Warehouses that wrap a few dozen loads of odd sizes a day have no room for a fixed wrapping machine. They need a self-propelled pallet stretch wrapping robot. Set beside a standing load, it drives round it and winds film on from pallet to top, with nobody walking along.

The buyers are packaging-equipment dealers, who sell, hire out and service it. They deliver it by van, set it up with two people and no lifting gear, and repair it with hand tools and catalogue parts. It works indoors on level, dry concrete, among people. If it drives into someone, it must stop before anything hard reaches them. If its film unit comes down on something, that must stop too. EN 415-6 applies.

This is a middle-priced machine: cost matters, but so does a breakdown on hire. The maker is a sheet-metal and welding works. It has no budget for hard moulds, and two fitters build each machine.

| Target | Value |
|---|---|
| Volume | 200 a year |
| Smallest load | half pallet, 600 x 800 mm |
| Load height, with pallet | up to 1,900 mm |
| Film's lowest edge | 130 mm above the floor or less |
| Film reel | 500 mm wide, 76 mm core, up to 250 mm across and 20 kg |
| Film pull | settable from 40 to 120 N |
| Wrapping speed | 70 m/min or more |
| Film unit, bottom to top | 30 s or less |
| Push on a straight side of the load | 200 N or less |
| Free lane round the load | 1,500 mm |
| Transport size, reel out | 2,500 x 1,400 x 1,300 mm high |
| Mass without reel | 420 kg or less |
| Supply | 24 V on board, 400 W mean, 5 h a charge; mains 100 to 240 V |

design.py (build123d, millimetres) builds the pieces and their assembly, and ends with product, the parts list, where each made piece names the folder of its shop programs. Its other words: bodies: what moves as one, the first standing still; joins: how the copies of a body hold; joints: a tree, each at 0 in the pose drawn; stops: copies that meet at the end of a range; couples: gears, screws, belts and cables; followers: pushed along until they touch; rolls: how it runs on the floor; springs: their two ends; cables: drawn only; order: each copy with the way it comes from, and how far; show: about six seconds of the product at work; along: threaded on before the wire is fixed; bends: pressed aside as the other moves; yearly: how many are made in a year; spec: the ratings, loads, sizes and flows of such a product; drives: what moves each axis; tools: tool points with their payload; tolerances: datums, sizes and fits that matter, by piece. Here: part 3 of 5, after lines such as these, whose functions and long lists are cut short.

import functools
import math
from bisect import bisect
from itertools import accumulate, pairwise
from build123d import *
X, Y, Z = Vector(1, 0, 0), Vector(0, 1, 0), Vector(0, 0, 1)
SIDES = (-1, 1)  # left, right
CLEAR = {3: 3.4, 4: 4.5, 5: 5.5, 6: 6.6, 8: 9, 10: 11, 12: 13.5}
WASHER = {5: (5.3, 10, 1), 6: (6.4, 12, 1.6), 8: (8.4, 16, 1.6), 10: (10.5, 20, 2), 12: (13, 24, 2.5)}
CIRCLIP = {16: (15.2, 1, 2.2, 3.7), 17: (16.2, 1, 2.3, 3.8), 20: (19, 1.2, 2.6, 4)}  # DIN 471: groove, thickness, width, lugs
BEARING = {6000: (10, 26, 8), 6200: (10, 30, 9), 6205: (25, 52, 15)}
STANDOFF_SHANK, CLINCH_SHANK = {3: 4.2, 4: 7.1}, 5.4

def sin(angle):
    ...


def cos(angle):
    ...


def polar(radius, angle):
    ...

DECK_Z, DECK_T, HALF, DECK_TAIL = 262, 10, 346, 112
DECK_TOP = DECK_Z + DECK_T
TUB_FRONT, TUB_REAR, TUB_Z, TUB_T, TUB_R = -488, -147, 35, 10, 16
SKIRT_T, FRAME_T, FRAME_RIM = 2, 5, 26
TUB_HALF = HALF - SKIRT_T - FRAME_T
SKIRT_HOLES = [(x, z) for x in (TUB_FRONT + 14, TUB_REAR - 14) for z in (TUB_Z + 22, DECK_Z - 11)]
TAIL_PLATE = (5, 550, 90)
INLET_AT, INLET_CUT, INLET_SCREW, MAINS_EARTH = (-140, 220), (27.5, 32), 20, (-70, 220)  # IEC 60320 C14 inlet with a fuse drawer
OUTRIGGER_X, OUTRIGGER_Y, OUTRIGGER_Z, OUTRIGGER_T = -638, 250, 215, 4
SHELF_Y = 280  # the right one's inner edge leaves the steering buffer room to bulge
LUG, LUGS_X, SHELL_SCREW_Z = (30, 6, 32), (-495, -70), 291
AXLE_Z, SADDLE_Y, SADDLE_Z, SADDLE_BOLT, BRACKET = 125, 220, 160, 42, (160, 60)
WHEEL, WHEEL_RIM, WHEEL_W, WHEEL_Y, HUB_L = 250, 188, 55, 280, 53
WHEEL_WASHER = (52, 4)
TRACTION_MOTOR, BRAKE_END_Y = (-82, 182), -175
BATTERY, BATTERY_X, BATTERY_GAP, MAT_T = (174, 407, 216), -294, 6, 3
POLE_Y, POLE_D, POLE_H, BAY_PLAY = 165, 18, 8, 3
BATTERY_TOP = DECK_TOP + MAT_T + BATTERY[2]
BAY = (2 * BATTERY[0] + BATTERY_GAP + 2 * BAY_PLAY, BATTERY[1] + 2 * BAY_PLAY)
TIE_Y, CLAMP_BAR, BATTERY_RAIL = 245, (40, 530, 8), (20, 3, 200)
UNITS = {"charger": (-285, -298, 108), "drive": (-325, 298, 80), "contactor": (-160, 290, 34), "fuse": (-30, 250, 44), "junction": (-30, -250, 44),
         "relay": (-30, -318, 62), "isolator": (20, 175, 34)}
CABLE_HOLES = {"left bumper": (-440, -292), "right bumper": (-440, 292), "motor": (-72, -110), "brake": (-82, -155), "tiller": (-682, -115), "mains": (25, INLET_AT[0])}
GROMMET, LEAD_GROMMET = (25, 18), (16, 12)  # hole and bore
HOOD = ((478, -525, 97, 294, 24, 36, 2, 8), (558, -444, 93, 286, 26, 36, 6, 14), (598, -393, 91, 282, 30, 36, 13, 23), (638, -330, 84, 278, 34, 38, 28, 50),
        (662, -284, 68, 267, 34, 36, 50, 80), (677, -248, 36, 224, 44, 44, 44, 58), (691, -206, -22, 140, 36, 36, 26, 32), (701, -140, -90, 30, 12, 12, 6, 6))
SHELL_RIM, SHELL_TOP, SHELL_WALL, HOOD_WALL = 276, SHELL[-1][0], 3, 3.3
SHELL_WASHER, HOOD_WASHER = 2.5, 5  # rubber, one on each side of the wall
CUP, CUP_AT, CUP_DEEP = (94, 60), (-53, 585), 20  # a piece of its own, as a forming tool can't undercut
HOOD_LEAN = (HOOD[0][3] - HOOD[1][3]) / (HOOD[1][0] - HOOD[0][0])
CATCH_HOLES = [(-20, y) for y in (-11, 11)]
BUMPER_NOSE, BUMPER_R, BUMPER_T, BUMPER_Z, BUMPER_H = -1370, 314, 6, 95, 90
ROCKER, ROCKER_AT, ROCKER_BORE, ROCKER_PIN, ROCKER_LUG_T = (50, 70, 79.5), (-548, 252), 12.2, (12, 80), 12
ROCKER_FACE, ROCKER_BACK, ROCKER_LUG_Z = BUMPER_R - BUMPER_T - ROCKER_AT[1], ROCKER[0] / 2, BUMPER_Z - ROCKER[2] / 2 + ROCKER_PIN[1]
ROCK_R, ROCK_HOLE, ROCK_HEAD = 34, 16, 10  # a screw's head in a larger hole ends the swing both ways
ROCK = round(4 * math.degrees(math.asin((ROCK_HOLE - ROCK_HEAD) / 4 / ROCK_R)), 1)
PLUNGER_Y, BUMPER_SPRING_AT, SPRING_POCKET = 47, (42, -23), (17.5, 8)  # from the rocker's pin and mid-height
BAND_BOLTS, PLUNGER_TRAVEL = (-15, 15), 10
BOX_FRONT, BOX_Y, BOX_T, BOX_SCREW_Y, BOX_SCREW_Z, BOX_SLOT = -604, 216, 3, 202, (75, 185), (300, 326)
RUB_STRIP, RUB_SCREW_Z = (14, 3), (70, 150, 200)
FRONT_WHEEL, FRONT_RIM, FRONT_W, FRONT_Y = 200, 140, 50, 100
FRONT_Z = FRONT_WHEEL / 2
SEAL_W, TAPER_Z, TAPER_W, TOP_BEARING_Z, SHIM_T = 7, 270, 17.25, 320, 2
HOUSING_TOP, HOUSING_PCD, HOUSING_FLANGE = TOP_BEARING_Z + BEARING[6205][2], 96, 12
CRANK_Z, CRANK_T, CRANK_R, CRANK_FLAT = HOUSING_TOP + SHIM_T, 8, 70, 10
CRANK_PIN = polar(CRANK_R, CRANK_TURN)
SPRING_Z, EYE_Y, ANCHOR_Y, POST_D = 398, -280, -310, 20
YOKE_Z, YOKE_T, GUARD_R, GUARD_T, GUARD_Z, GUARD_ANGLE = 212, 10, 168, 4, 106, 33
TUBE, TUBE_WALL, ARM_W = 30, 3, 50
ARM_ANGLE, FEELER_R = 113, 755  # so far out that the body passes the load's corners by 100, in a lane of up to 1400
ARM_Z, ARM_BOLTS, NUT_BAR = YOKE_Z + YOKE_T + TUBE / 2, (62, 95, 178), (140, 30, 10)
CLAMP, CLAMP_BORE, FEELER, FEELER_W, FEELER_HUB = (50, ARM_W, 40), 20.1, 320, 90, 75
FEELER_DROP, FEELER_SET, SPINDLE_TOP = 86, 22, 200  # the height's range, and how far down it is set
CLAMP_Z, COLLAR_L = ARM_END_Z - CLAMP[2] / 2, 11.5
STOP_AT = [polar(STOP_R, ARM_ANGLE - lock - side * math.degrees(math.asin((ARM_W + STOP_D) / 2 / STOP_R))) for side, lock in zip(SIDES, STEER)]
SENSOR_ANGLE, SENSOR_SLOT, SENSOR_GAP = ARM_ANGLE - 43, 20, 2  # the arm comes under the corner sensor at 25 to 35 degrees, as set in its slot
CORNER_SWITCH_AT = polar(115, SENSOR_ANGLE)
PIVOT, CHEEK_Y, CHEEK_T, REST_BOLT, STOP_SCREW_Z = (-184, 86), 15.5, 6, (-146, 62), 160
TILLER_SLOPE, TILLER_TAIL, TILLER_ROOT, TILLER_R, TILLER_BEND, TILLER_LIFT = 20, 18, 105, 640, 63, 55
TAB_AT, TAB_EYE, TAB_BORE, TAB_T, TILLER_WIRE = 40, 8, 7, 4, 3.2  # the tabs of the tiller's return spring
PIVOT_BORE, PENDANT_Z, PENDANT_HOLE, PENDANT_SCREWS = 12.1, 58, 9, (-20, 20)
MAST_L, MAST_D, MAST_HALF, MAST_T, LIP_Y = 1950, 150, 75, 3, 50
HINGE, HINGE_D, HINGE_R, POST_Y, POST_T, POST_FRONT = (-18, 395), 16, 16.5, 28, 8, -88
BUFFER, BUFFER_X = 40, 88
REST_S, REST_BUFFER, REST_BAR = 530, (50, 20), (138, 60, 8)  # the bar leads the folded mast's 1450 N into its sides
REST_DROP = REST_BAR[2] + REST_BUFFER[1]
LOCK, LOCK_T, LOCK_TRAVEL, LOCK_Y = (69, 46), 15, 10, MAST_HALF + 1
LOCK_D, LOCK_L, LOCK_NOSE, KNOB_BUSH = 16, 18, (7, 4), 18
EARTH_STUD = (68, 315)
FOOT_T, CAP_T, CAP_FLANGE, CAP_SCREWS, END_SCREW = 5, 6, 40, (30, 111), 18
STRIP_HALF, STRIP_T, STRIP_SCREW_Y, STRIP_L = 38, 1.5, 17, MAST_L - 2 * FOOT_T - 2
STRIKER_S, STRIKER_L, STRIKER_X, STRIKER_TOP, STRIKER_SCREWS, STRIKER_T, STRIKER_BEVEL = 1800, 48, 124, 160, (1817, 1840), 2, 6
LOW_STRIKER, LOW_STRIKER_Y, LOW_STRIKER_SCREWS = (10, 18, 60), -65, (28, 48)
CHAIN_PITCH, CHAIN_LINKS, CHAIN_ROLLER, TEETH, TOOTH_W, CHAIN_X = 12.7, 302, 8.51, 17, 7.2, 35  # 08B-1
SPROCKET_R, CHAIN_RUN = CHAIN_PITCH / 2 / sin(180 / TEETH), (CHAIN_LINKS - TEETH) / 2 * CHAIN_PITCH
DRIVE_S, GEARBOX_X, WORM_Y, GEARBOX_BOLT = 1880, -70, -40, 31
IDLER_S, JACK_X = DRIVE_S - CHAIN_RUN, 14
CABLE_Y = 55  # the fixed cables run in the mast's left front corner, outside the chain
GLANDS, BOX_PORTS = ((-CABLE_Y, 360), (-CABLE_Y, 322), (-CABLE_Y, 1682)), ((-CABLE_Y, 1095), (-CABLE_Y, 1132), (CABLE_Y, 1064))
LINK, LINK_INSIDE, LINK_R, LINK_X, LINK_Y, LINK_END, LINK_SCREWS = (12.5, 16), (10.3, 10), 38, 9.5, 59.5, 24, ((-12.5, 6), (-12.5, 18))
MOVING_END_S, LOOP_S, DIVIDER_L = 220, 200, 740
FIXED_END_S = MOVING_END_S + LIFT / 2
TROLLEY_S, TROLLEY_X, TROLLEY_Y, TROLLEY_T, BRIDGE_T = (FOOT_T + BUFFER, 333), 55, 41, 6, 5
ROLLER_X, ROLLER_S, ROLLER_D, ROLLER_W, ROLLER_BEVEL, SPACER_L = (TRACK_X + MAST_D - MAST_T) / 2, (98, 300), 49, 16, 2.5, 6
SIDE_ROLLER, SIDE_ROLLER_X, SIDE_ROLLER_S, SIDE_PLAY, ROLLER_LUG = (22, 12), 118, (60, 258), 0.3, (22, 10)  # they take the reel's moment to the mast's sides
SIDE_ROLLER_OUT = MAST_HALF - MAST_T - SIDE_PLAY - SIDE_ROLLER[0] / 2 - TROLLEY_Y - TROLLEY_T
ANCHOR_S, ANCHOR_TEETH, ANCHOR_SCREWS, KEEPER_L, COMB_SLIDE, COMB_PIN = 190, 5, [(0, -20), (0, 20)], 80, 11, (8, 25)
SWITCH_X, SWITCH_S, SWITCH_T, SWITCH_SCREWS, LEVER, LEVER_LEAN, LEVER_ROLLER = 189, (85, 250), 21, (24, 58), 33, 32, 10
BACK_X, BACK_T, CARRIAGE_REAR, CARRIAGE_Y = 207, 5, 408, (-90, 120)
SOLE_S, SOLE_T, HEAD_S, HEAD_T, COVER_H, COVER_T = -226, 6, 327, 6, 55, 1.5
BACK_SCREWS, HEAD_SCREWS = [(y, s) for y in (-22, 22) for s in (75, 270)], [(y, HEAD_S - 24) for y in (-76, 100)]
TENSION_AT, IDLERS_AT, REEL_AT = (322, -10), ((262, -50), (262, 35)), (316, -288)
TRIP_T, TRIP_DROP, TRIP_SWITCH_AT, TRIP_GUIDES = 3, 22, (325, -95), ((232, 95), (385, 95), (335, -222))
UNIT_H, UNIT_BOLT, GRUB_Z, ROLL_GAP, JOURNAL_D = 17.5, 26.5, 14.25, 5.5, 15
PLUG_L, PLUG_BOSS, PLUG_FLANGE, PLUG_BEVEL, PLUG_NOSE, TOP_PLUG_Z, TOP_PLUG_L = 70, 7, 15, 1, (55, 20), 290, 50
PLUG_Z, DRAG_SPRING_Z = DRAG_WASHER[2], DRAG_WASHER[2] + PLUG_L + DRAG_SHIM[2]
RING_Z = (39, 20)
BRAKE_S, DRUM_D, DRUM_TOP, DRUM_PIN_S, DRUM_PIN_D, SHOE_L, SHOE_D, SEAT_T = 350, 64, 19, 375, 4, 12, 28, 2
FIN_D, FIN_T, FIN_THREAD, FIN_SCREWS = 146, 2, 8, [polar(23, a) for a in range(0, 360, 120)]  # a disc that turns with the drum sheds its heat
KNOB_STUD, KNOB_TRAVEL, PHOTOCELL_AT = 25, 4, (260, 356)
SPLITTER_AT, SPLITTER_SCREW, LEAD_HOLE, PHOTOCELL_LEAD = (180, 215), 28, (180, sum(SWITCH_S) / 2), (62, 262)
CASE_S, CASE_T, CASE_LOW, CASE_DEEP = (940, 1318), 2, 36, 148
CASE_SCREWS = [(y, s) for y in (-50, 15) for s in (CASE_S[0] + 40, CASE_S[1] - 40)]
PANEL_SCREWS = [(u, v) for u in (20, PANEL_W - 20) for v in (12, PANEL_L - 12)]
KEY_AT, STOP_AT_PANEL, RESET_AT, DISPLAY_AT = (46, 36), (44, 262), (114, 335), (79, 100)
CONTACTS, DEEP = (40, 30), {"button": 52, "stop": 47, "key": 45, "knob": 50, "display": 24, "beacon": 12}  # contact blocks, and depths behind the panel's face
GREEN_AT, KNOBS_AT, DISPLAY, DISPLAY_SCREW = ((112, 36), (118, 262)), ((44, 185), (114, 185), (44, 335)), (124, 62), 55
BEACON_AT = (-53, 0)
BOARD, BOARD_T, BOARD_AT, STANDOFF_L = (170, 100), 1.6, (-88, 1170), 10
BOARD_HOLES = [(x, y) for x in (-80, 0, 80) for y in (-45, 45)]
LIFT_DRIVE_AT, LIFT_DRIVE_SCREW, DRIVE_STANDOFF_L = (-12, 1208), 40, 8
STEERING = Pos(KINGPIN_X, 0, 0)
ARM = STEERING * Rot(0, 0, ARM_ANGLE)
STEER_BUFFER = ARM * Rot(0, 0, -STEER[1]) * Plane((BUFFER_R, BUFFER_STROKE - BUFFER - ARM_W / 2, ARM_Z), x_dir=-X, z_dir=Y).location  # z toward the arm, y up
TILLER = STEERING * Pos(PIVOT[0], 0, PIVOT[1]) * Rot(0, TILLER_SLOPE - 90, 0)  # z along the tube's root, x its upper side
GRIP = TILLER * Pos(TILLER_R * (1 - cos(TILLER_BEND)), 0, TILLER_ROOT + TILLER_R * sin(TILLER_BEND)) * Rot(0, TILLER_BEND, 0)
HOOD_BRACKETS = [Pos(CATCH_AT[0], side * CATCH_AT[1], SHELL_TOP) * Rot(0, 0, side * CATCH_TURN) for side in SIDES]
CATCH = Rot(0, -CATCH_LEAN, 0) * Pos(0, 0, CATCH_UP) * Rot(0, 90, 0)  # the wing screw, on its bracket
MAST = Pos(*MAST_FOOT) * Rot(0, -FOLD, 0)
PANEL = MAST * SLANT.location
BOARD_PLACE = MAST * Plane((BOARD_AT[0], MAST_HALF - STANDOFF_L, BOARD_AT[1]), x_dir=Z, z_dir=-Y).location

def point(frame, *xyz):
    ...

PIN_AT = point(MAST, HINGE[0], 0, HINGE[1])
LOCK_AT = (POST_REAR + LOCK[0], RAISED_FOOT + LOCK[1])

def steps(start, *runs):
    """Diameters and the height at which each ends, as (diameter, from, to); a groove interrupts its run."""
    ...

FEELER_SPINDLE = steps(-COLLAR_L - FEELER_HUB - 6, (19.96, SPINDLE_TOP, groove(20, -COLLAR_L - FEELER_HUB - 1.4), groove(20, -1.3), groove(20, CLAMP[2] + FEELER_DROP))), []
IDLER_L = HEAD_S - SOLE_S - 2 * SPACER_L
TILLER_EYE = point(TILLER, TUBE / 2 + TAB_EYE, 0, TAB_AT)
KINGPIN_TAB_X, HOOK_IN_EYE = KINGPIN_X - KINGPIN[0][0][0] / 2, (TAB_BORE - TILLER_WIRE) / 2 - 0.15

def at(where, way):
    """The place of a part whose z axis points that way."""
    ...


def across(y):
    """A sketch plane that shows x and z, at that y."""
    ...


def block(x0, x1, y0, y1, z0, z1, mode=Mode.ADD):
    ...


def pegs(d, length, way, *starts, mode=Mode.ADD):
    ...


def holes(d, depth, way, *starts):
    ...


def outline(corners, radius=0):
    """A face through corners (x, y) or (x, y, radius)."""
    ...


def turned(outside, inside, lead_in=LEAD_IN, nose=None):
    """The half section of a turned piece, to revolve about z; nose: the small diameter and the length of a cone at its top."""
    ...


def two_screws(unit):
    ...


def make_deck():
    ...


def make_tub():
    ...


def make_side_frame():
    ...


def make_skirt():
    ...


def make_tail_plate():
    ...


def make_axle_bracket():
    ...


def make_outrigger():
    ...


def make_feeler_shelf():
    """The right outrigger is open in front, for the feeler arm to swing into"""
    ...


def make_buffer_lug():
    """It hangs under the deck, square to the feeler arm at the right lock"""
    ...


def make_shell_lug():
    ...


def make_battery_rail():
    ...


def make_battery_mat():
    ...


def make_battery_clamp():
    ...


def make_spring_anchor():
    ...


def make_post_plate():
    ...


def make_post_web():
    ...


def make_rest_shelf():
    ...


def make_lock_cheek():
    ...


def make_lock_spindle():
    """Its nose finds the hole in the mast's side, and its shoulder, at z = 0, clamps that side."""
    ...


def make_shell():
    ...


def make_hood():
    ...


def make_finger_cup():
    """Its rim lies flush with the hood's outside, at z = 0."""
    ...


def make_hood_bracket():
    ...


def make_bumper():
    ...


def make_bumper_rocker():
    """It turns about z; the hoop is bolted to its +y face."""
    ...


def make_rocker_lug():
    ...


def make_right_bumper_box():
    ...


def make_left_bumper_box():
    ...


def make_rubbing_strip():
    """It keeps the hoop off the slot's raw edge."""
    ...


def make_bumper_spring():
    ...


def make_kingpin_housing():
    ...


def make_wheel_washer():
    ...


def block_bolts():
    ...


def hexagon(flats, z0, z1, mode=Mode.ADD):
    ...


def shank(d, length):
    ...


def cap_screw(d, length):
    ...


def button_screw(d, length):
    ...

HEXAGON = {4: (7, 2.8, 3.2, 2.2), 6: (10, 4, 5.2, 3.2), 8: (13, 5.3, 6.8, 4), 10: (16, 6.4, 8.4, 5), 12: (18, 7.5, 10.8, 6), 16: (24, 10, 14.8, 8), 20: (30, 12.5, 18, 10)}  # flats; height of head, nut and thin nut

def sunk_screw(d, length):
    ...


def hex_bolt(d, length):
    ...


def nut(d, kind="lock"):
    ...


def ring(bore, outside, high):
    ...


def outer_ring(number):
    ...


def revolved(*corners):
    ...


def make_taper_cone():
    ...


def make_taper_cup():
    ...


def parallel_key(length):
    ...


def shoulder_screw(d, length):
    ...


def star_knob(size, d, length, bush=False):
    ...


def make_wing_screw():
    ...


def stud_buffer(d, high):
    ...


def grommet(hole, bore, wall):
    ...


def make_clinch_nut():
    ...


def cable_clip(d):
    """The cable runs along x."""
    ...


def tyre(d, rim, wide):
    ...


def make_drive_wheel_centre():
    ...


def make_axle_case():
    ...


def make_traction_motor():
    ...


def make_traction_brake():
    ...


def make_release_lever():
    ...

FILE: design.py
def make_half_shaft():
    """z = 0 at the wheel's shoulder."""
    with BuildPart() as shaft:
        revolve(turned(steps(-148, (25, 0), (20, HUB_L - 1)), []), Axis.Z)
        with BuildSketch(Plane((6.5, 0, 26), x_dir=Z, z_dir=X)):
            SlotOverall(45, 6)
        extrude(amount=6, mode=Mode.SUBTRACT)
        holes(8, 22, -Z, (0, 0, HUB_L - 1))
    return shaft.part


def make_battery():
    wide, long, high = BATTERY
    with BuildPart() as battery:
        block(-wide / 2, wide / 2, -long / 2, long / 2, 0, high)
        fillet(battery.edges().filter_by(Axis.Z), 6)
        pegs(POLE_D, POLE_H, Z, *[(0, side * POLE_Y, high) for side in SIDES])
    return battery.part


def make_terminal_boot():
    """As moulded; it is stretched over the post and the cable's lug."""
    grip = POLE_D / 2 - 0.2
    return revolved((grip, 0), (15, 0), (15, 12, 3), (7, 18), (4.2, 18), (4.2, POLE_H), (grip, POLE_H))


def flanged_unit(half, wide, high, ribs=0, screw=5):
    inset = half - 2 * screw - 2
    with BuildPart() as part:
        block(-half - screw - 2, half + screw + 2, -wide / 2, wide / 2, 0, 4)
        block(-inset, inset, -wide / 2, wide / 2, 0, high)
        if ribs:
            with Locations((0, 0, high)):
                with GridLocations(0, wide / (ribs + 1), 1, ribs):
                    Box(2 * half, 5, 16, mode=Mode.SUBTRACT)  # cooling fins
        holes(CLEAR[screw], 4, Z, *[(k * half, 0, 0) for k in SIDES])
    return part.part


def make_isolator():
    with BuildPart() as isolator:
        add(flanged_unit(UNITS["isolator"][2], 50, 45))
        pegs(24, 20, Z, (0, 0, 45))
        block(-25, 25, -4, 4, 65, 85)  # key
    return isolator.part


def make_mains_inlet():
    """Its flange seats at z = 0; the earth pin is toward +y."""
    with BuildPart() as inlet:
        with BuildSketch():
            RectangleRounded(31, 36, 2)
            with GridLocations(2 * INLET_SCREW, 0, 2, 1):
                Circle(5)
            make_hull()
        extrude(amount=3)
        with BuildSketch():
            RectangleRounded(INLET_CUT[0] - 0.4, INLET_CUT[1] - 0.4, 2.3)
        extrude(amount=-24)
        extrude(outline([(-12.3, -3.3), (12.3, -3.3), (12.3, 8.3), (7.3, 13.3), (-7.3, 13.3), (-12.3, 8.3)]).moved(Pos(0, 0, 3)), -16.5, mode=Mode.SUBTRACT)
        for x, y in ((-7, 3), (7, 3), (0, 7)):
            block(x - 1, x + 1, y - 2, y + 2, -14, 1.5)  # pin
            block(x - 0.4, x + 0.4, y - 3.15, y + 3.15, -32, -16)  # tab
        block(-3.5, 3.5, -8.2, -6.2, 1.5, 3, Mode.SUBTRACT)  # to pull the fuse drawer out
        with Locations(*[(k * INLET_SCREW, 0, 3) for k in SIDES]):
            CounterSinkHole(CLEAR[3] / 2, 3.4, counter_sink_angle=90)
    return inlet.part


def make_inlet_boot():
    """As moulded; it is stretched over the inlet's body."""
    with BuildPart() as boot:
        for wall, mode in ((2, Mode.ADD), (0, Mode.SUBTRACT)):
            with BuildSketch(Plane.XY.offset(-TAIL_PLATE[0] - 1)):
                RectangleRounded(INLET_CUT[0] - 2 + 2 * wall, INLET_CUT[1] - 2 + 2 * wall, 1.5 + wall)
            extrude(amount=-48 - wall, mode=mode)
        holes(11.5, 60, -Z, (0, 4, 0))
    return boot.part


def barrel_switch(front, back, bore=0):
    """An M12 barrel whose hexagon seats at z = 0."""
    with BuildPart() as body:
        hexagon(17, 0, 4)
        pegs(12, front + back, Z, (0, 0, -back))
        if bore:
            holes(bore, 25, -Z, (0, 0, front))
    return body.part


def make_sensor_nut():
    with BuildPart() as part:
        hexagon(17, 0, 4)
        holes(12, 4, Z, (0, 0, 0))
    return part.part


def make_pendant():
    with BuildPart() as box:
        block(-32, 32, -28, 28, 0, 22)
        fillet(box.edges().filter_by(Axis.Z), 8)
        pegs(16, 4, Z, *[(side * 19, 0, 22) for side in SIDES])
        holes(CLEAR[4], 22, Z, *[(0, s, 0) for s in PENDANT_SCREWS])
        holes(8, 13, -Z, *[(0, s, 22) for s in PENDANT_SCREWS])
    return box.part


def make_gearbox():
    """A size 40 worm box in the mast's axes, z = 0 at its output."""
    near, mid = WORM_Y - 31, GEARBOX_X
    with BuildPart() as box:
        block(mid - 36, mid + 36, near, 50, -50, 50)
        fillet(box.edges().filter_by(Axis.X), 5)
        for x0, x1 in ((-21, -15), (-11, -3), (3, 11), (15, 21)):
            block(mid + x0, mid + x1, near, near + 6, -44, 44, Mode.SUBTRACT)  # ribs
        for x in (mid - 36, mid + 36):
            block(x - 9, x + 9, near, near + 14, -25, 25, Mode.SUBTRACT)  # between the feet
        holes(6.5, 14, Y, *[(mid + i * 30, near, k * 35) for i in SIDES for k in SIDES])
        pegs(66, 34, -X, (0, 0, 0))
        block(-9, 0, -45, 45, -45, 45)
        pegs(30, MAST_T, X, (0, 0, 0))
        pegs(18, 22, -X, *[(0, i * GEARBOX_BOLT, k * GEARBOX_BOLT) for i in SIDES for k in SIDES])
        holes(8, 22, -X, *[(0, i * GEARBOX_BOLT, k * GEARBOX_BOLT) for i in SIDES for k in SIDES])
        pegs(74, 4, -X, (mid - 36, 0, 0))
        pegs(56, 12, -Z, (mid, WORM_Y, -50))
        with BuildSketch(Plane((mid, WORM_Y, -61))):
            RectangleRounded(90, 90, 14)
        extrude(amount=-22)
        pegs(8.5, 5, Z, *[(mid + i * 36, WORM_Y + k * 36, -61) for i in SIDES for k in SIDES])  # the motor's screws
        pegs(40, 3, Z, (mid, WORM_Y, 50))  # the worm's end cover
        pegs(16, 7, Y, (mid, near - 1, -18))  # oil plug
        holes(6, 4, Y, (mid, near - 1, -18))
        holes(18.06, 100, -X, (MAST_T, 0, 0))
    return box.part


def make_gearbox_shaft():
    """z = 0 in the chain's plane."""
    with BuildPart() as shaft:
        revolve(turned(steps(MAST_T - 100 - CHAIN_X, (18, 6)), []), Axis.Z)
        with BuildSketch(Plane((5.5, 0, -9), x_dir=Z, z_dir=X)):
            SlotOverall(20, 6)
        extrude(amount=6, mode=Mode.SUBTRACT)
    return shaft.part


def toothed(bore):
    """A plate wheel for 08B-1 chain; a gap between its teeth points along x."""
    seat, tip = CHAIN_ROLLER / 2 + 0.1, SPROCKET_R + 2.5
    with BuildPart() as wheel:
        with BuildSketch():
            Circle(tip)
            with PolarLocations(SPROCKET_R, TEETH):
                Circle(seat, mode=Mode.SUBTRACT)
                add(outline([(-2, -seat + 0.55), (4, -seat - 2), (4, seat + 2), (-2, seat - 0.55)]), mode=Mode.SUBTRACT)
            Circle(bore / 2, mode=Mode.SUBTRACT)
        extrude(amount=TOOTH_W / 2, both=True)
    return wheel.part


def make_drive_sprocket():
    with BuildPart() as sprocket:
        add(toothed(18))
        pegs(46, 24, -Z, (0, 0, 0))
        holes(18, 24, -Z, (0, 0, 0))
        block(0, 11.8, -3, 3, -24, TOOTH_W, Mode.SUBTRACT)
        holes(6, 24, Y, (0, 0, -15))
    return sprocket.part


def make_idler_sprocket():
    with BuildPart() as sprocket:
        add(toothed(24.1))
        add(ring(24.1, 44, 11).moved(Pos(0, 0, -5.5)))
    return sprocket.part


def chain_pins():
    """(y, z) of each pin, from the idler's right side upward."""
    run, half = CHAIN_RUN / CHAIN_PITCH, CHAIN_LINKS // 2
    pins = [(SPROCKET_R, k * CHAIN_PITCH) if k <= run else (SPROCKET_R * cos(a := (k - run) * 360 / TEETH), CHAIN_RUN + SPROCKET_R * sin(a)) for k in range(half)]
    return pins + [(-y, CHAIN_RUN - z) for y, z in pins]


def make_chain():
    with BuildPart() as chain:
        for x in (-8.5, 3.9):
            with BuildSketch(Plane.YZ.offset(x)):
                with Locations((0, CHAIN_RUN / 2)):
                    SlotCenterToCenter(CHAIN_RUN, 2 * SPROCKET_R + 11.8, rotation=90)
                    SlotCenterToCenter(CHAIN_RUN, 2 * SPROCKET_R - 11.8, rotation=90, mode=Mode.SUBTRACT)
            extrude(amount=4.6)
        pegs(CHAIN_ROLLER, 7.8, X, *[(-3.9, y, z) for y, z in chain_pins()])
    return chain.part


def make_roller_stud():
    top = SIDE_ROLLER[1] + 1
    with BuildPart() as part:
        pegs(12, top, Z, (0, 0, 0))
        shank(6, ROLLER_LUG[1])
        hexagon(4, top - 4, top, Mode.SUBTRACT)
    return part.part


def make_chain_bracket():
    """The energy chain's end: its links go on toward -z, and its foot lies toward -y."""
    (high, wide), foot = LINK, LINK_Y - TROLLEY_Y - TROLLEY_T
    with BuildPart() as bracket:
        block(-high / 2, high / 2, -wide / 2, wide / 2, 0, LINK_END)
        block(-19, high / 2, -foot, -wide / 2, 0, LINK_END)
        block(-LINK_INSIDE[0] / 2, LINK_INSIDE[0] / 2, -LINK_INSIDE[1] / 2, LINK_INSIDE[1] / 2, 0, LINK_END, Mode.SUBTRACT)
        holes(CLEAR[4], foot, Y, *[(x, -foot, s) for x, s in LINK_SCREWS])
    return bracket.part


def make_energy_chain():
    with BuildLine(across(LINK_Y)) as line:
        Line((LINK_X, FIXED_END_S), (LINK_X, LOOP_S))
        CenterArc((LINK_X + LINK_R, LOOP_S), LINK_R, 180, 180)
        Line((LINK_X + 2 * LINK_R, LOOP_S), (LINK_X + 2 * LINK_R, MOVING_END_S))
    with BuildPart() as chain:
        with BuildSketch(Plane((LINK_X, LINK_Y, FIXED_END_S))):
            Rectangle(*LINK)
            Rectangle(*LINK_INSIDE, mode=Mode.SUBTRACT)
        sweep(path=line.wire())
        add(make_chain_bracket().moved(Pos(LINK_X, LINK_Y, FIXED_END_S) * Rot(0, 0, 180)))
    return chain.part


def make_limit_switch():
    """Its lever turns about z; the body lies toward +x."""
    with BuildPart() as body:
        block(-10, 16, -10, 10, 0, SWITCH_T - 2)
        block(16, 66, -12, 12, 0, SWITCH_T)
        block(29, 53, -12, 12, 0, SWITCH_T + 1.5)  # lid
        pegs(4, 1.2, Z, *[(x, y, SWITCH_T + 1.5) for x in (32, 50) for y in (-9, 9)])
        holes(CLEAR[4], SWITCH_T, Z, *[(k, 0, 0) for k in SWITCH_SCREWS])
        holes(6.06, 12, -Z, (0, 0, SWITCH_T - 2))
    return body.part


def make_limit_lever():
    with BuildPart() as lever:
        with BuildSketch(Plane.XY.offset(SWITCH_T - 1.5)):
            add(outline([(0, -6), (LEVER, -3), (LEVER, 3), (0, 6)]))
            Circle(7)
            with Locations((LEVER, 0)):
                Circle(LEVER_ROLLER / 2)
        extrude(amount=5)
        pegs(6, 12.5, -Z, (0, 0, SWITCH_T - 1.5))
    return lever.part


def make_bearing_housing():
    with BuildPart() as housing:
        with BuildSketch():
            add(outline([(0, -24, 19), (UNIT_BOLT + 14, 0, 7), (0, 24, 19), (-UNIT_BOLT - 14, 0, 7)]))
        extrude(amount=6)
        pegs(36, 12, Z, (0, 0, 0))
        holes(22.1, 12, Z, (0, 0, 0))
        holes(CLEAR[6], 6, Z, *[(side * UNIT_BOLT, 0, 0) for side in SIDES])
    return housing.part


def make_bearing_insert():
    with BuildPart() as insert:
        add(ring(JOURNAL_D, 22, UNIT_H - 0.5))
        holes(4, 11, X, (0, 0, GRUB_Z))
    return insert.part


def make_brake_shoe():
    """As it has bedded in on the drum."""
    with BuildPart() as shoe:
        pegs(SHOE_D - 0.3, SHOE_L + 3, Z, (0, 0, -3))
        holes(DRUM_D, SHOE_D, Y, (0, -SHOE_D / 2, -DRUM_D / 2))
    return shoe.part


def panel_device(*head, d=22, deep=16, squares=()):
    """A device for a round panel hole: its head's outline as (radius, z), square plates as (size, height), a threaded neck and a slim body behind that."""
    neck = min(deep, 16)
    with BuildPart() as device:
        revolve(Plane.XZ * outline([(0, -neck), (d / 2, -neck), (d / 2, 0), *head, (0, head[-1][1])]), Axis.Z)
        for size, high in squares:
            with BuildSketch():
                RectangleRounded(size, size, 3)
            extrude(amount=high)
        if deep > neck:
            block(-0.34 * d, 0.34 * d, -0.34 * d, 0.34 * d, -deep, -neck)
    return device.part


def contacts(kind):
    """The contact blocks in their carrier, which clips onto a device's neck behind the fixing ring."""
    with BuildPart() as carrier:
        block(-CONTACTS[0] / 2, CONTACTS[0] / 2, -CONTACTS[1] / 2, CONTACTS[1] / 2, -DEEP[kind], -10)
        holes(22, 16, -Z, (0, 0, 0))
    return carrier.part


def make_key_switch():
    with BuildPart() as switch:
        add(panel_device((15, 0), (15, 9, 1.5), (9, 9), (9, 13), squares=[(44, 2)]))
        with BuildSketch(Plane.XZ):
            add(outline([(-4, 13), (4, 13), (11, 20, 3), (11, 33, 6), (-11, 33, 6), (-11, 20, 3)]))
        extrude(amount=1.2, both=True)
    return switch.part


def make_display():
    with BuildPart() as display:
        with BuildSketch():
            RectangleRounded(*DISPLAY, 5)
            with GridLocations(2 * DISPLAY_SCREW, 0, 2, 1):
                Circle(CLEAR[4] / 2, mode=Mode.SUBTRACT)
        extrude(amount=4)
        block(-44, 44, -22, 22, 3, 4, Mode.SUBTRACT)
        block(-46, 46, -24, 24, -24, 0)
    return display.part


@functools.cache
def stud(d, length):
    with BuildPart() as part:
        shank(d, length)
    return part.part


# Where the pieces sit

DRIVE_WHEELS = [at((0, side * WHEEL_Y, AXLE_Z), Y * side) for side in SIDES]
FRONT_WHEELS = [STEERING * at((0, side * FRONT_Y, FRONT_Z), Y * side) for side in SIDES]
BATTERIES = [Pos(BATTERY_X + k * (BATTERY[0] + BATTERY_GAP) / 2, 0, DECK_TOP + MAT_T) for k in SIDES]
BAY_SIDES = [Plane(Vector(BATTERY_X, 0, DECK_TOP) + way * (size / 2), x_dir=way, z_dir=way.cross(Z)).location for way, size in ((-X, BAY[0]), (X, BAY[0]), (-Y, BAY[1]), (Y, BAY[1]))]

CUPS = [at((CUP_AT[0], side * (HOOD[0][3] - HOOD_LEAN * (CUP_AT[1] - HOOD[0][0])), CUP_AT[1]), (0, side, HOOD_LEAN)) for side in SIDES]
SHELL_SCREWS = [at((x, side * HALF, SHELL_SCREW_Z), Y * side) for side in SIDES for x in LUGS_X]
SHELL_GRIP, HOOD_GRIP = SHELL_WASHER + SHELL_WALL - 0.4, HOOD_WASHER + HOOD_WALL - 0.8  # the washers are squeezed
CATCHES = [bracket * CATCH for bracket in HOOD_BRACKETS]
POLES = [battery * Pos(0, side * POLE_Y, BATTERY[2]) for battery in BATTERIES for side in SIDES]
RELEASE = at((TRACTION_MOTOR[0], BRAKE_END_Y, TRACTION_MOTOR[1]), -Y)
ROCKERS = [at((ROCKER_AT[0], side * ROCKER_AT[1], BUMPER_Z), Z * side) for side in SIDES]  # the left one is turned over
SPRING_SEATS = [at(point(rocker, TUB_FRONT - ROCKER_AT[0], *BUMPER_SPRING_AT), -X) for rocker in ROCKERS]
RUB_STRIPS = [Pos(BOX_FRONT, side * (BOX_SLOT[1] + RUB_STRIP[0] / 2), 0) for side in SIDES]
BUMPER_SWITCHES = [at((TUB_FRONT, side * (ROCKER_AT[1] + PLUNGER_Y), BUMPER_Z), -X) for side in SIDES]
FEELER_AT = ARM * Pos(FEELER_R, 0, CLAMP_Z)
SPINDLE = FEELER_AT * Pos(0, 0, -FEELER_SET)
FEELER_WHEEL = SPINDLE * Pos(0, 0, -COLLAR_L - FEELER_HUB / 2)
CORNER_SENSOR = STEERING * Pos(*CORNER_SWITCH_AT, DECK_TOP)
SENSOR_L = DECK_TOP - ARM_Z - TUBE / 2 - SENSOR_GAP
INLET = at((DECK_TAIL, *INLET_AT), X)
CLEVIS = CHEEK_Y + CHEEK_T
RAISED = TILLER_SLOPE + TILLER_LIFT
STOP_SCREW_X = PIVOT[0] + (TUBE / 2 - (STOP_SCREW_Z - HEXAGON[10][0] / 2 - PIVOT[1]) * cos(RAISED)) / sin(RAISED)
PENDANT = GRIP * at((-TUBE / 2, 0, PENDANT_Z), -X)
POST_AT = STEERING * Pos(*CRANK_PIN, CRANK_Z + CRANK_T)
SPRING_TABS = [TILLER * Pos(TUBE / 2, 0, TAB_AT), Pos(KINGPIN_TAB_X, 0, TILLER_EYE.Z) * Rot(0, 0, 180)]
LOCKS = [at((LOCK_AT[0], side * (MAST_HALF + LOCK_TRAVEL), LOCK_AT[1]), Y * side) for side in SIDES]
REST = MAST * at((-REST_DROP, 0, REST_S), X)
PIN = at(PIN_AT, Y)
SPROCKET = MAST * at((CHAIN_X, 0, DRIVE_S), X) * Rot(0, 0, 180 / TEETH)
IDLER = MAST * at((CHAIN_X, 0, IDLER_S), X)
LIFT_MOTOR = MAST * at((GEARBOX_X, WORM_Y, DRIVE_S - 83), -Z)
ROLLERS = [MAST * at((ROLLER_X, side * (TROLLEY_Y + TROLLEY_T + SPACER_L), s), Y * side) for side in SIDES for s in ROLLER_S]
ROLLER_LUGS = [MAST * Plane((SIDE_ROLLER_X, side * (TROLLEY_Y + TROLLEY_T), s), x_dir=Y * side, z_dir=X).location for side in SIDES for s in SIDE_ROLLER_S]
SIDE_ROLLERS = [lug * Pos(SIDE_ROLLER_OUT, 0, 0) for lug in ROLLER_LUGS]
MOVING_END = MAST * Pos(LINK_X + 2 * LINK_R, LINK_Y, MOVING_END_S)
SWITCHES = [MAST * Plane((SWITCH_X, -TROLLEY_Y - TROLLEY_T, s), x_dir=way, z_dir=-Y).location for s, way in zip(SWITCH_S, (Z, -Z))]
LEVERS = [SWITCHES[0] * Rot(0, 0, 90), SWITCHES[1] * Rot(0, 0, -90 - LEVER_LEAN)]
BEARING_UNITS = [MAST * Plane((*TENSION_AT, s), x_dir=Y, z_dir=way).location for s, way in ((SOLE_S, Z), (HEAD_S, -Z))]
GRUB_TURN = Rot(0, 0, -90)
IDLERS = [MAST * Pos(*p, SOLE_S + SPACER_L) for p in IDLERS_AT]
IDLER_BEARINGS = [idler * Pos(0, 0, z) for idler in IDLERS for z in (0, IDLER_L - BEARING[6000][2])]
REEL = MAST * Pos(*REEL_AT, SOLE_S)
BRAKE = MAST * at((0, TENSION_AT[1], BRAKE_S), X)
BEACON = MAST * Pos(*BEACON_AT, CASE_S[1])
PHOTOCELL = MAST * at((PHOTOCELL_AT[0], CARRIAGE_Y[1], PHOTOCELL_AT[1]), Y)
LIFT_DRIVE = MAST * at((-DRIVE_STANDOFF_L, *LIFT_DRIVE_AT), -X)
EARTHS = [MAST * at((EARTH_STUD[0], MAST_T - MAST_HALF, EARTH_STUD[1]), Y), at((DECK_TAIL - TAIL_PLATE[0], *MAINS_EARTH), -X)]  # on spots left bare
SPLITTER = MAST * Plane((SPLITTER_AT[0], TROLLEY_Y + TROLLEY_T, SPLITTER_AT[1]), x_dir=Z, z_dir=Y).location
TRIP = MAST * Pos(0, 0, SOLE_S - SOLE_T - TRIP_DROP)
TRIP_SWITCH, TRIP_NOSE, TRIP_PLUNGER = MAST * at((*TRIP_SWITCH_AT, SOLE_S + 4), -Z), 17, 4 + SOLE_T + TRIP_DROP - TRIP_T
TRIP_TRAVEL = TRIP_DROP - TRIP_T - HEXAGON[12][1]
PLUG_RINGS = [REEL * Pos(0, 0, z + seat) for z, seat in zip((PLUG_Z, TOP_PLUG_Z), RING_Z)]
PANEL_DEVICES = [KEY_AT, STOP_AT_PANEL, RESET_AT, *GREEN_AT, *KNOBS_AT]


def up(z):
    return Pos(0, 0, z)


def on_deck(unit):
    return Pos(*UNITS[unit][:2], DECK_TOP)


def on_panel(where):
    return PANEL * Pos(*where, CASE_T)


def stuck(frame, where, way):
    """A cable clip on a wall that faces that way, for a cable along z."""
    return frame * Plane(where, x_dir=Z, z_dir=way).location


def clips(frame, shape):
    """The circlips in the grooves of a turned piece."""
    return [frame * up(z0 + 0.05) for d, z0, z1 in shape[0] if d in [g[0] for g in CIRCLIP.values()]]


def standard(name):
    """The shape of a standard part, from its name."""
    kind, size = name.split()
    d, *length = (int(n) for n in size[1:].removesuffix("x1.5").split("x"))
    if kind == "ISO7089":
        return ring(*WASHER[d])
    if kind in ("ISO4032", "ISO4035", "ISO10511"):
        return nut(d, {"ISO4032": "plain", "ISO4035": "thin", "ISO10511": "lock"}[kind])
    if kind == "CLINCH":
        return make_clinch_nut()
    if kind == "STANDOFF":
        return ring(d, STANDOFF_SHANK[d], *length)
    return {"ISO4762": cap_screw, "ISO7380": button_screw, "ISO10642": sunk_screw, "ISO4017": hex_bolt, "ISO4026": stud, "ROD": stud}[kind](d, *length)


SADDLE_BOLTS = [at((k * SADDLE_BOLT, side * SADDLE_Y, SADDLE_Z - 10), -Z) for side in SIDES for k in SIDES]
# Cable clips, each as its place and the copy that it is stuck to
POST_CLIPS_X, POST_CLIP_Z, SIDE_CLIP_X, TRIP_LEAD_Y = (-55, -25), 500, 45, 75
LARGE_CLIPS = [(stuck(Pos(), (POST_CLIPS_X[0], -POST_Y - POST_T, POST_CLIP_Z), -Y), "Post plate-1"), *[(stuck(MAST, (MAST_T, -CABLE_Y, s), X), "Mast-1") for s in (540, 890)]]
SMALL_CLIPS = [
    (stuck(Pos(), (POST_CLIPS_X[1], -POST_Y - POST_T, POST_CLIP_Z), -Y), "Post plate-1"),
    *[(stuck(MAST, (SIDE_CLIP_X, MAST_T - MAST_HALF, s), Y), "Mast-1") for s in (540, 890)],
    *[(stuck(MAST, (MAST_T, -CABLE_Y, s), X), "Mast-1") for s in (1250, 1530)],
    *[(stuck(MAST, (BACK_X + BACK_T, TRIP_LEAD_Y, s), X), "Carriage back-1") for s in (-150, 150)],
]
# Screws in tapped metal that have no lock nut are fitted with medium thread lock
FASTENERS = {
    "Saddle bolt, thread lock": ("ISO4762 M10x20", SADDLE_BOLTS),
    "Drive wheel screw, thread lock": ("ISO7380 M8x20", [wheel * up(HUB_L + WHEEL_WASHER[1]) for wheel in DRIVE_WHEELS]),
    "Inlet screw": ("ISO10642 M3x8", [INLET * Pos(k * INLET_SCREW, 0, 3) for k in SIDES]),
    "Skirt screw": ("ISO7380 M5x8", [at((x, side * HALF, z), Y * side) for side in SIDES for x, z in SKIRT_HOLES]),
    "Shell screw": ("ISO7380 M5x16", [place * up(SHELL_GRIP + SHELL_WASHER) for place in SHELL_SCREWS]),
    "Hood bracket screw": ("ISO7380 M5x8", [bracket * at((*p, -SHELL_WALL), -Z) for bracket in HOOD_BRACKETS for p in CATCH_HOLES]),
    "Unit screw": ("ISO4762 M5x12", [Pos(x, y, DECK_TOP + 4) for unit in UNITS for x, y in two_screws(unit)]),
    "Tie rod": ("ROD M8x260", [Pos(BATTERY_X, side * TIE_Y, DECK_Z + 250) for side in SIDES]),
    "Tie rod foot nut": ("ISO4032 M8", [at((BATTERY_X, side * TIE_Y, z), way) for z, way in ((DECK_TOP, Z), (DECK_Z, -Z)) for side in SIDES]),
    "Tie rod nut": ("ISO10511 M8", [Pos(BATTERY_X, side * TIE_Y, BATTERY_TOP + CLAMP_BAR[2]) for side in SIDES]),
    "Bumper washer": ("ISO7089 M6", [rocker * at((x, y, 0), way) for y, way in ((ROCKER_FACE + BUMPER_T, Y), (ROCKER_FACE - ROCKER[1], -Y)) for rocker in ROCKERS for x in BAND_BOLTS]),
    "Bumper bolt": ("ISO4762 M6x90", [rocker * at((x, ROCKER_FACE + BUMPER_T + WASHER[6][2], 0), Y) for rocker in ROCKERS for x in BAND_BOLTS]),
    "Bumper nut": ("ISO10511 M6", [rocker * at((x, ROCKER_FACE - ROCKER[1] - WASHER[6][2], 0), -Y) for rocker in ROCKERS for x in BAND_BOLTS]),
    "Rocker stop screw": ("ISO4762 M6x12", [at(point(rocker, *polar(ROCK_R, 90 - ROCK / 2), 0) + Z * (ROCKER_LUG_Z - BUMPER_Z), -Z) for rocker in ROCKERS]),
    "Spring seat screw": ("ISO4762 M8x10", SPRING_SEATS),
    "Rubbing strip screw": ("ISO7380 M4x8", [strip * at((-RUB_STRIP[1], 0, z), -X) for strip in RUB_STRIPS for z in RUB_SCREW_Z]),
    "Bumper box screw": ("ISO4762 M6x12", [at((TUB_FRONT - BOX_T, side * BOX_SCREW_Y, z), -X) for side in SIDES for z in BOX_SCREW_Z]),
    "Housing screw": ("ISO4762 M8x20", [STEERING * Pos(*polar(HOUSING_PCD / 2, a), DECK_TOP + HOUSING_FLANGE) for a in range(45, 360, 90)]),
    "Stop screw": ("ISO4762 M10x25", [STEERING * Pos(*p, DECK_TOP) for p in STOP_AT]),
    "Kingpin nut": ("ISO4035 M20x1.5", [STEERING * up(CRANK_Z + CRANK_T + k * HEXAGON[20][3]) for k in (0, 1)]),
    "Spring post screw": ("ISO4762 M10x25", [POST_AT * at((0, 0, -CRANK_T), -Z)]),
    "Eye bolt nut": ("ISO4032 M10", [STEERING * at((CRANK_PIN[0], y, SPRING_Z), way) for y, way in ((ANCHOR_Y, Y), (ANCHOR_Y - DECK_T, -Y))]),
    "Front wheel screw, thread lock": ("ISO4762 M8x16", [wheel * up(FRONT_W + 2) for wheel in FRONT_WHEELS]),
    "Arm bolt": ("ISO4762 M8x25", [ARM * at((r, 0, YOKE_Z), -Z) for r in ARM_BOLTS]),
    "Feeler clamp screw": ("ISO4017 M10x25", [FEELER_AT * at((FEELER_SPINDLE[0][-1][0] / 2 + 25, 0, CLAMP[2] / 2), X)]),
    "Tiller pivot washer": ("ISO7089 M12", [STEERING * at((PIVOT[0], -CLEVIS, PIVOT[1]), -Y)]),
    "Tiller pivot nut": ("ISO10511 M10", [STEERING * at((PIVOT[0], CLEVIS, PIVOT[1]), Y)]),
    "Tiller rest bolt": ("ISO4762 M10x60", [STEERING * at((REST_BOLT[0], -CLEVIS, REST_BOLT[1]), -Y)]),
    "Tiller rest nut": ("ISO10511 M10", [STEERING * at((REST_BOLT[0], CLEVIS, REST_BOLT[1]), Y)]),
    "Tiller stop screw": ("ISO4017 M10x30", [STEERING * at((STOP_SCREW_X + HEXAGON[10][1], 0, STOP_SCREW_Z), -X)]),
    "Tiller stop nut": ("ISO4035 M10", [STEERING * at((-GUARD_R, 0, STOP_SCREW_Z), -X)]),
    "Tiller stop inner nut": ("ISO4032 M10", [STEERING * at((-math.sqrt((GUARD_R - GUARD_T) ** 2 - (HEXAGON[10][0] / 2 / cos(30)) ** 2), 0, STOP_SCREW_Z), X)]),
    "Pendant screw": ("ISO4762 M4x12", [PENDANT * Pos(0, s, 9) for s in PENDANT_SCREWS]),
    "Cap washer": ("ISO7089 M6", [MAST * at((x, side * MAST_HALF, MAST_L - END_SCREW), Y * side) for side in SIDES for x in CAP_SCREWS]),
    "Cap screw": ("ISO4762 M6x12", [MAST * at((x, side * (MAST_HALF + WASHER[6][2]), MAST_L - END_SCREW), Y * side) for side in SIDES for x in CAP_SCREWS]),
    "Strip screw": ("ISO7380 M5x8", [MAST * at((MAST_D, side * STRIP_SCREW_Y, s), X) for side in SIDES for s in (END_SCREW, MAST_L - END_SCREW)]),
    "Striker washer": ("ISO7089 M5", [MAST * at((STRIKER_X, -MAST_HALF - STRIKER_T, s), -Y) for s in STRIKER_SCREWS]),
    "Upper striker screw": ("ISO7380 M5x6", [MAST * at((STRIKER_X, -MAST_HALF - STRIKER_T - WASHER[5][2], s), -Y) for s in STRIKER_SCREWS]),
    "Lower striker screw": ("ISO4762 M4x16", [MAST * at((MAST_D + LOW_STRIKER[0], LOW_STRIKER_Y, s), X) for s in LOW_STRIKER_SCREWS]),
    "Bonding screw": ("ISO7380 M6x16", [earth * at((0, 0, -wall), -Z) for earth, wall in zip(EARTHS, (MAST_T, TAIL_PLATE[0]))]),
    "Bonding nut": ("ISO10511 M6", [earth * up(1) for earth in EARTHS]),
    "Gland nut": ("ISO4035 M16x1.5", [MAST * at((MAST_T, *p), X) for p in GLANDS]),
    "Gearbox screw, thread lock": ("ISO4762 M8x20", [MAST * at((MAST_T, i * GEARBOX_BOLT, DRIVE_S + k * GEARBOX_BOLT), X) for i in SIDES for k in SIDES]),
    "Sprocket set screw": ("ISO4026 M6x12", [SPROCKET * at((0, 21, -15), Y)]),
    "Idler washer": ("ISO7089 M12", [MAST * at((0, 0, IDLER_S), -X)]),
    "Idler nut": ("ISO10511 M12", [MAST * at((-WASHER[12][2], 0, IDLER_S), -X)]),
    "Jack screw": ("ISO4017 M8x80", [MAST * at((JACK_X, 0, 0), -Z)]),
    "Roller screw, thread lock": ("ISO7380 M10x30", [roller * up(BEARING[6200][2]) for roller in ROLLERS]),
    "Roller nut": ("ISO4035 M10", [roller * at((0, 0, -SPACER_L - TROLLEY_T), -Z) for roller in ROLLERS]),
    "Comb washer": ("ISO7089 M8", [MAST * at((TROLLEY_X + BRIDGE_T, y, ANCHOR_S + s), X) for y, s in ANCHOR_SCREWS]),
    "Comb screw, thread lock": ("ISO4762 M8x30", [MAST * at((TROLLEY_X + BRIDGE_T + WASHER[8][2], y, ANCHOR_S + s), X) for y, s in ANCHOR_SCREWS]),
    "Moving end screw": ("ISO4762 M4x10", [MOVING_END * at((x, -LINK[1] / 2, s), Y) for x, s in LINK_SCREWS]),
    "Fixed end screw": ("ISO7380 M4x16", [MAST * at((LINK_X - x, MAST_HALF, FIXED_END_S + s), Y) for x, s in LINK_SCREWS]),
    "Fixed end nut": ("ISO10511 M4", [MAST * at((LINK_X - x, LINK_Y + LINK[1] / 2, FIXED_END_S + s), -Y) for x, s in LINK_SCREWS]),
    "Trip plate nut": ("ISO10511 M6", [TRIP * at((*p, 0), -Z) for p in TRIP_GUIDES]),
    "Cooling disc screw": ("ISO7380 M4x8", [MAST * Pos(*TENSION_AT) * Pos(*p, BRAKE_S + DRUM_TOP + FIN_T) for p in FIN_SCREWS]),
    "Switch screw": ("ISO4762 M4x25", [switch * Pos(k, 0, SWITCH_T) for switch in SWITCHES for k in SWITCH_SCREWS]),
    "Splitter screw": ("ISO4762 M4x10", [SPLITTER * Pos(k * SPLITTER_SCREW, 0, 4) for k in SIDES]),
    "Carriage screw, thread lock": ("ISO4762 M6x12", [MAST * at((BACK_X + BACK_T, y, s), X) for y, s in BACK_SCREWS]),
    "Head plate screw": ("ISO4762 M5x12", [MAST * at((BACK_X + BACK_T + HEAD_T, y, s), X) for y, s in HEAD_SCREWS]),
    "Bearing screw": ("ISO4762 M6x12", [unit * Pos(side * UNIT_BOLT, 0, 6) for unit in BEARING_UNITS for side in SIDES]),
    "Bearing grub screw": ("ISO4026 M4x4", [unit * GRUB_TURN * at((JOURNAL_D / 2 + 4, 0, GRUB_Z + 0.5), X) for unit in BEARING_UNITS]),
    "Idler rod screw": ("ISO7380 M6x16", [MAST * at((*p, s), way) for s, way in ((SOLE_S - SOLE_T, -Z), (HEAD_S + HEAD_T, Z)) for p in IDLERS_AT]),
    "Spindle bolt, thread lock": ("ISO4017 M12x25", [REEL * at((0, 0, -SOLE_T), -Z)]),
    "Brake block screw": ("ISO4762 M5x16", [MAST * at((*p, HEAD_S), -Z) for p in block_bolts()]),
    "Head cover screw": ("ISO7380 M4x10", [MAST * at((CARRIAGE_REAR, y, BRAKE_S), X) for _, y in block_bolts()]),
    "Case screw": ("ISO7380 M5x8", [MAST * at((-CASE_T, y, s), -X) for y, s in CASE_SCREWS]),
    "Board standoff": ("STANDOFF M3x10", [BOARD_PLACE * Pos(*p, -STANDOFF_L) for p in BOARD_HOLES]),
    "Board screw": ("ISO4762 M3x8", [BOARD_PLACE * Pos(*p, BOARD_T) for p in BOARD_HOLES]),
    "Lift drive standoff": ("STANDOFF M4x8", [LIFT_DRIVE * Pos(k * LIFT_DRIVE_SCREW, 0, -DRIVE_STANDOFF_L) for k in SIDES]),
    "Lift drive screw": ("ISO4762 M4x10", [LIFT_DRIVE * Pos(k * LIFT_DRIVE_SCREW, 0, 4) for k in SIDES]),
    "Panel nut": ("CLINCH M4", [PANEL * at((*p, -CASE_T), -Z) for p in PANEL_SCREWS]),
    "Panel screw": ("ISO7380 M4x8", [on_panel(p) for p in PANEL_SCREWS]),
    "Display screw": ("ISO7380 M4x12", [on_panel(DISPLAY_AT) * Pos(k * DISPLAY_SCREW, 0, 4) for k in SIDES]),
    "Display nut": ("ISO10511 M4", [on_panel(DISPLAY_AT) * at((k * DISPLAY_SCREW, 0, -CASE_T), -Z) for k in SIDES]),
}


def copies(shape, places):
    return [place * shape for place in places]


def fitted(name):
    return copies(standard(FASTENERS[name][0]), FASTENERS[name][1])


if __name__ == "__main__":
    assembly = Compound(children=[
        make_deck(),  # Deck-1
        make_tub(),  # Tub-1
        *copies(make_side_frame(), [Pos(0, side * (TUB_HALF + FRAME_T / 2), 0) for side in SIDES]),  # Side frame
        *copies(make_skirt(), [Pos(0, side * (HALF - SKIRT_T / 2), 0) for side in SIDES]),  # Skirt
        *copies(make_rocker_lug(), [up(ROCKER_LUG_Z + ROCKER_LUG_T / 2 - BUMPER_Z) * rocker for rocker in ROCKERS]),  # Rocker lug
        Pos(DECK_TAIL, 0, DECK_Z) * make_tail_plate(),  # Tail plate-1
        *copies(make_axle_bracket(), [Pos(0, side * SADDLE_Y, SADDLE_Z) for side in SIDES]),  # Axle bracket
        Pos(0, -(HALF + OUTRIGGER_Y) / 2, 0) * make_outrigger(),  # Outrigger-1
        Pos(0, (HALF + SHELF_Y) / 2, 0) * make_feeler_shelf(),  # Feeler shelf-1
        STEER_BUFFER * make_buffer_lug(),  # Buffer lug-1
        *copies(make_shell_lug(), [Pos(x, side * (HALF - LUG[1] / 2), DECK_TOP) for side in SIDES for x in LUGS_X]),  # Shell lug
        *copies(make_battery_rail(), BAY_SIDES),  # Battery rail
        STEERING * Pos(CRANK_PIN[0], ANCHOR_Y, 0) * make_spring_anchor(),  # Spring anchor-1
        *copies(make_post_plate(), [Pos(0, side * (POST_Y + POST_T / 2), 0) for side in SIDES]),  # Post plate
        Pos(POST_FRONT + 10, 0, DECK_TOP) * make_post_web(),  # Post web-1
        REST * make_rest_shelf(),  # Rest shelf-1
        *copies(make_lock_cheek(), [Pos(0, side * (LOCK_Y + LOCK_T / 2), 0) for side in SIDES]),  # Lock cheek
        *copies(make_lock_spindle(), [lock * Rot(180, 0, 0) for lock in LOCKS]),  # Lock spindle
        *copies(star_knob(50, 10, KNOB_BUSH, bush=True), [lock * up(LOCK_L) for lock in LOCKS]),  # Lock knob
        REST * stud_buffer(*REST_BUFFER),  # Rest buffer-1
        *copies(stud_buffer(BUFFER, BUFFER), [MAST * Pos(BUFFER_X, 0, FOOT_T), MAST * at((BUFFER_X, 0, MAST_L - CAP_T), -Z), STEER_BUFFER]),  # Rubber buffer
        *copies(grommet(*GROMMET, DECK_T), [Pos(*p, DECK_Z) for p in CABLE_HOLES.values()]),  # Deck grommet

        make_axle_case(),  # Drive axle case-1
        at((TRACTION_MOTOR[0], 30, TRACTION_MOTOR[1]), -Y) * make_traction_motor(),  # Traction motor-1
        RELEASE * make_traction_brake(),  # Traction brake-1
        RELEASE * make_release_lever(),  # Brake release lever-1
        *copies(make_half_shaft(), DRIVE_WHEELS),  # Half shaft
        *copies(parallel_key(45), [wheel * Plane((6.5, 0, 26), x_dir=Z, z_dir=X).location for wheel in DRIVE_WHEELS]),  # Wheel key
        *copies(make_drive_wheel_centre(), DRIVE_WHEELS),  # Drive wheel centre
        *copies(tyre(WHEEL, WHEEL_RIM, WHEEL_W), DRIVE_WHEELS),  # Drive tyre
        *copies(make_wheel_washer(), [wheel * up(HUB_L) for wheel in DRIVE_WHEELS]),  # Wheel washer

        Pos(BATTERY_X, 0, DECK_TOP) * make_battery_mat(),  # Battery mat-1
        *copies(make_battery(), BATTERIES),  # Battery
        *copies(make_terminal_boot(), POLES),  # Terminal boot
        Pos(BATTERY_X, 0, BATTERY_TOP) * make_battery_clamp(),  # Battery clamp-1
        on_deck("charger") * flanged_unit(UNITS["charger"][2], 84, 70, 6),  # Charger-1
        on_deck("drive") * flanged_unit(UNITS["drive"][2], 84, 52, 6),  # Traction drive-1
        on_deck("contactor") * flanged_unit(UNITS["contactor"][2], 50, 75),  # Main contactor-1
        on_deck("fuse") * flanged_unit(UNITS["fuse"][2], 34, 32),  # Main fuse-1
        on_deck("junction") * flanged_unit(UNITS["junction"][2], 64, 45),  # Junction box-1
        on_deck("relay") * flanged_unit(UNITS["relay"][2], 24, 100),  # Safety relay-1
        on_deck("isolator") * make_isolator(),  # Battery isolator-1
        INLET * make_mains_inlet(),  # Mains inlet-1
        INLET * make_inlet_boot(),  # Inlet boot-1
        *copies(cable_clip(10), [place for place, _ in LARGE_CLIPS]),  # Large cable clip
        *copies(cable_clip(7), [place for place, _ in SMALL_CLIPS]),  # Small cable clip

        make_shell(),  # Shell-1
        *copies(ring(5.3, 10, SHELL_WASHER), [place * up(z) for z in (0, SHELL_GRIP) for place in SHELL_SCREWS]),  # Shell washer
        make_hood(),  # Hood-1
        *copies(make_finger_cup(), CUPS),  # Finger cup
        *copies(make_hood_bracket(), HOOD_BRACKETS),  # Hood bracket
        *copies(ring(5.3, 16, HOOD_WASHER), [catch * up(z) for z in (0, HOOD_GRIP) for catch in CATCHES]),  # Hood washer
        *copies(make_wing_screw(), [catch * up(HOOD_GRIP + HOOD_WASHER) * Rot(0, 0, 90) for catch in CATCHES]),  # Hood wing screw

        up(BUMPER_Z) * make_bumper(),  # Bumper-1
        *copies(make_bumper_rocker(), ROCKERS),  # Bumper rocker
        *copies(shoulder_screw(*ROCKER_PIN), [at(rocker.position - Z * ROCKER[2] / 2, -Z) for rocker in ROCKERS]),  # Rocker pivot
        *copies(make_bumper_spring(), SPRING_SEATS),  # Bumper spring
        *copies(barrel_switch(20, 25, 7.1), BUMPER_SWITCHES),  # Bumper switch
        *copies(stud(7, 28), [switch * up(TUB_FRONT - ROCKER_AT[0] - ROCKER_BACK) for switch in BUMPER_SWITCHES]),  # Bumper switch plunger
        make_left_bumper_box(),  # Left bumper box-1
        make_right_bumper_box(),  # Right bumper box-1
        *copies(make_rubbing_strip(), RUB_STRIPS),  # Rubbing strip

        STEERING * make_kingpin_housing(),  # Kingpin housing-1

        STEERING * up(DECK_Z) * ring(40, 62, SEAL_W),  # Kingpin seal-1
        STEERING * up(TAPER_Z) * make_taper_cup(),  # Taper bearing outer ring-1
        STEERING * up(TAPER_Z) * make_taper_cone(),  # Taper bearing inner ring-1
        STEERING * up(TOP_BEARING_Z) * outer_ring(6205),  # Kingpin bearing outer ring-1
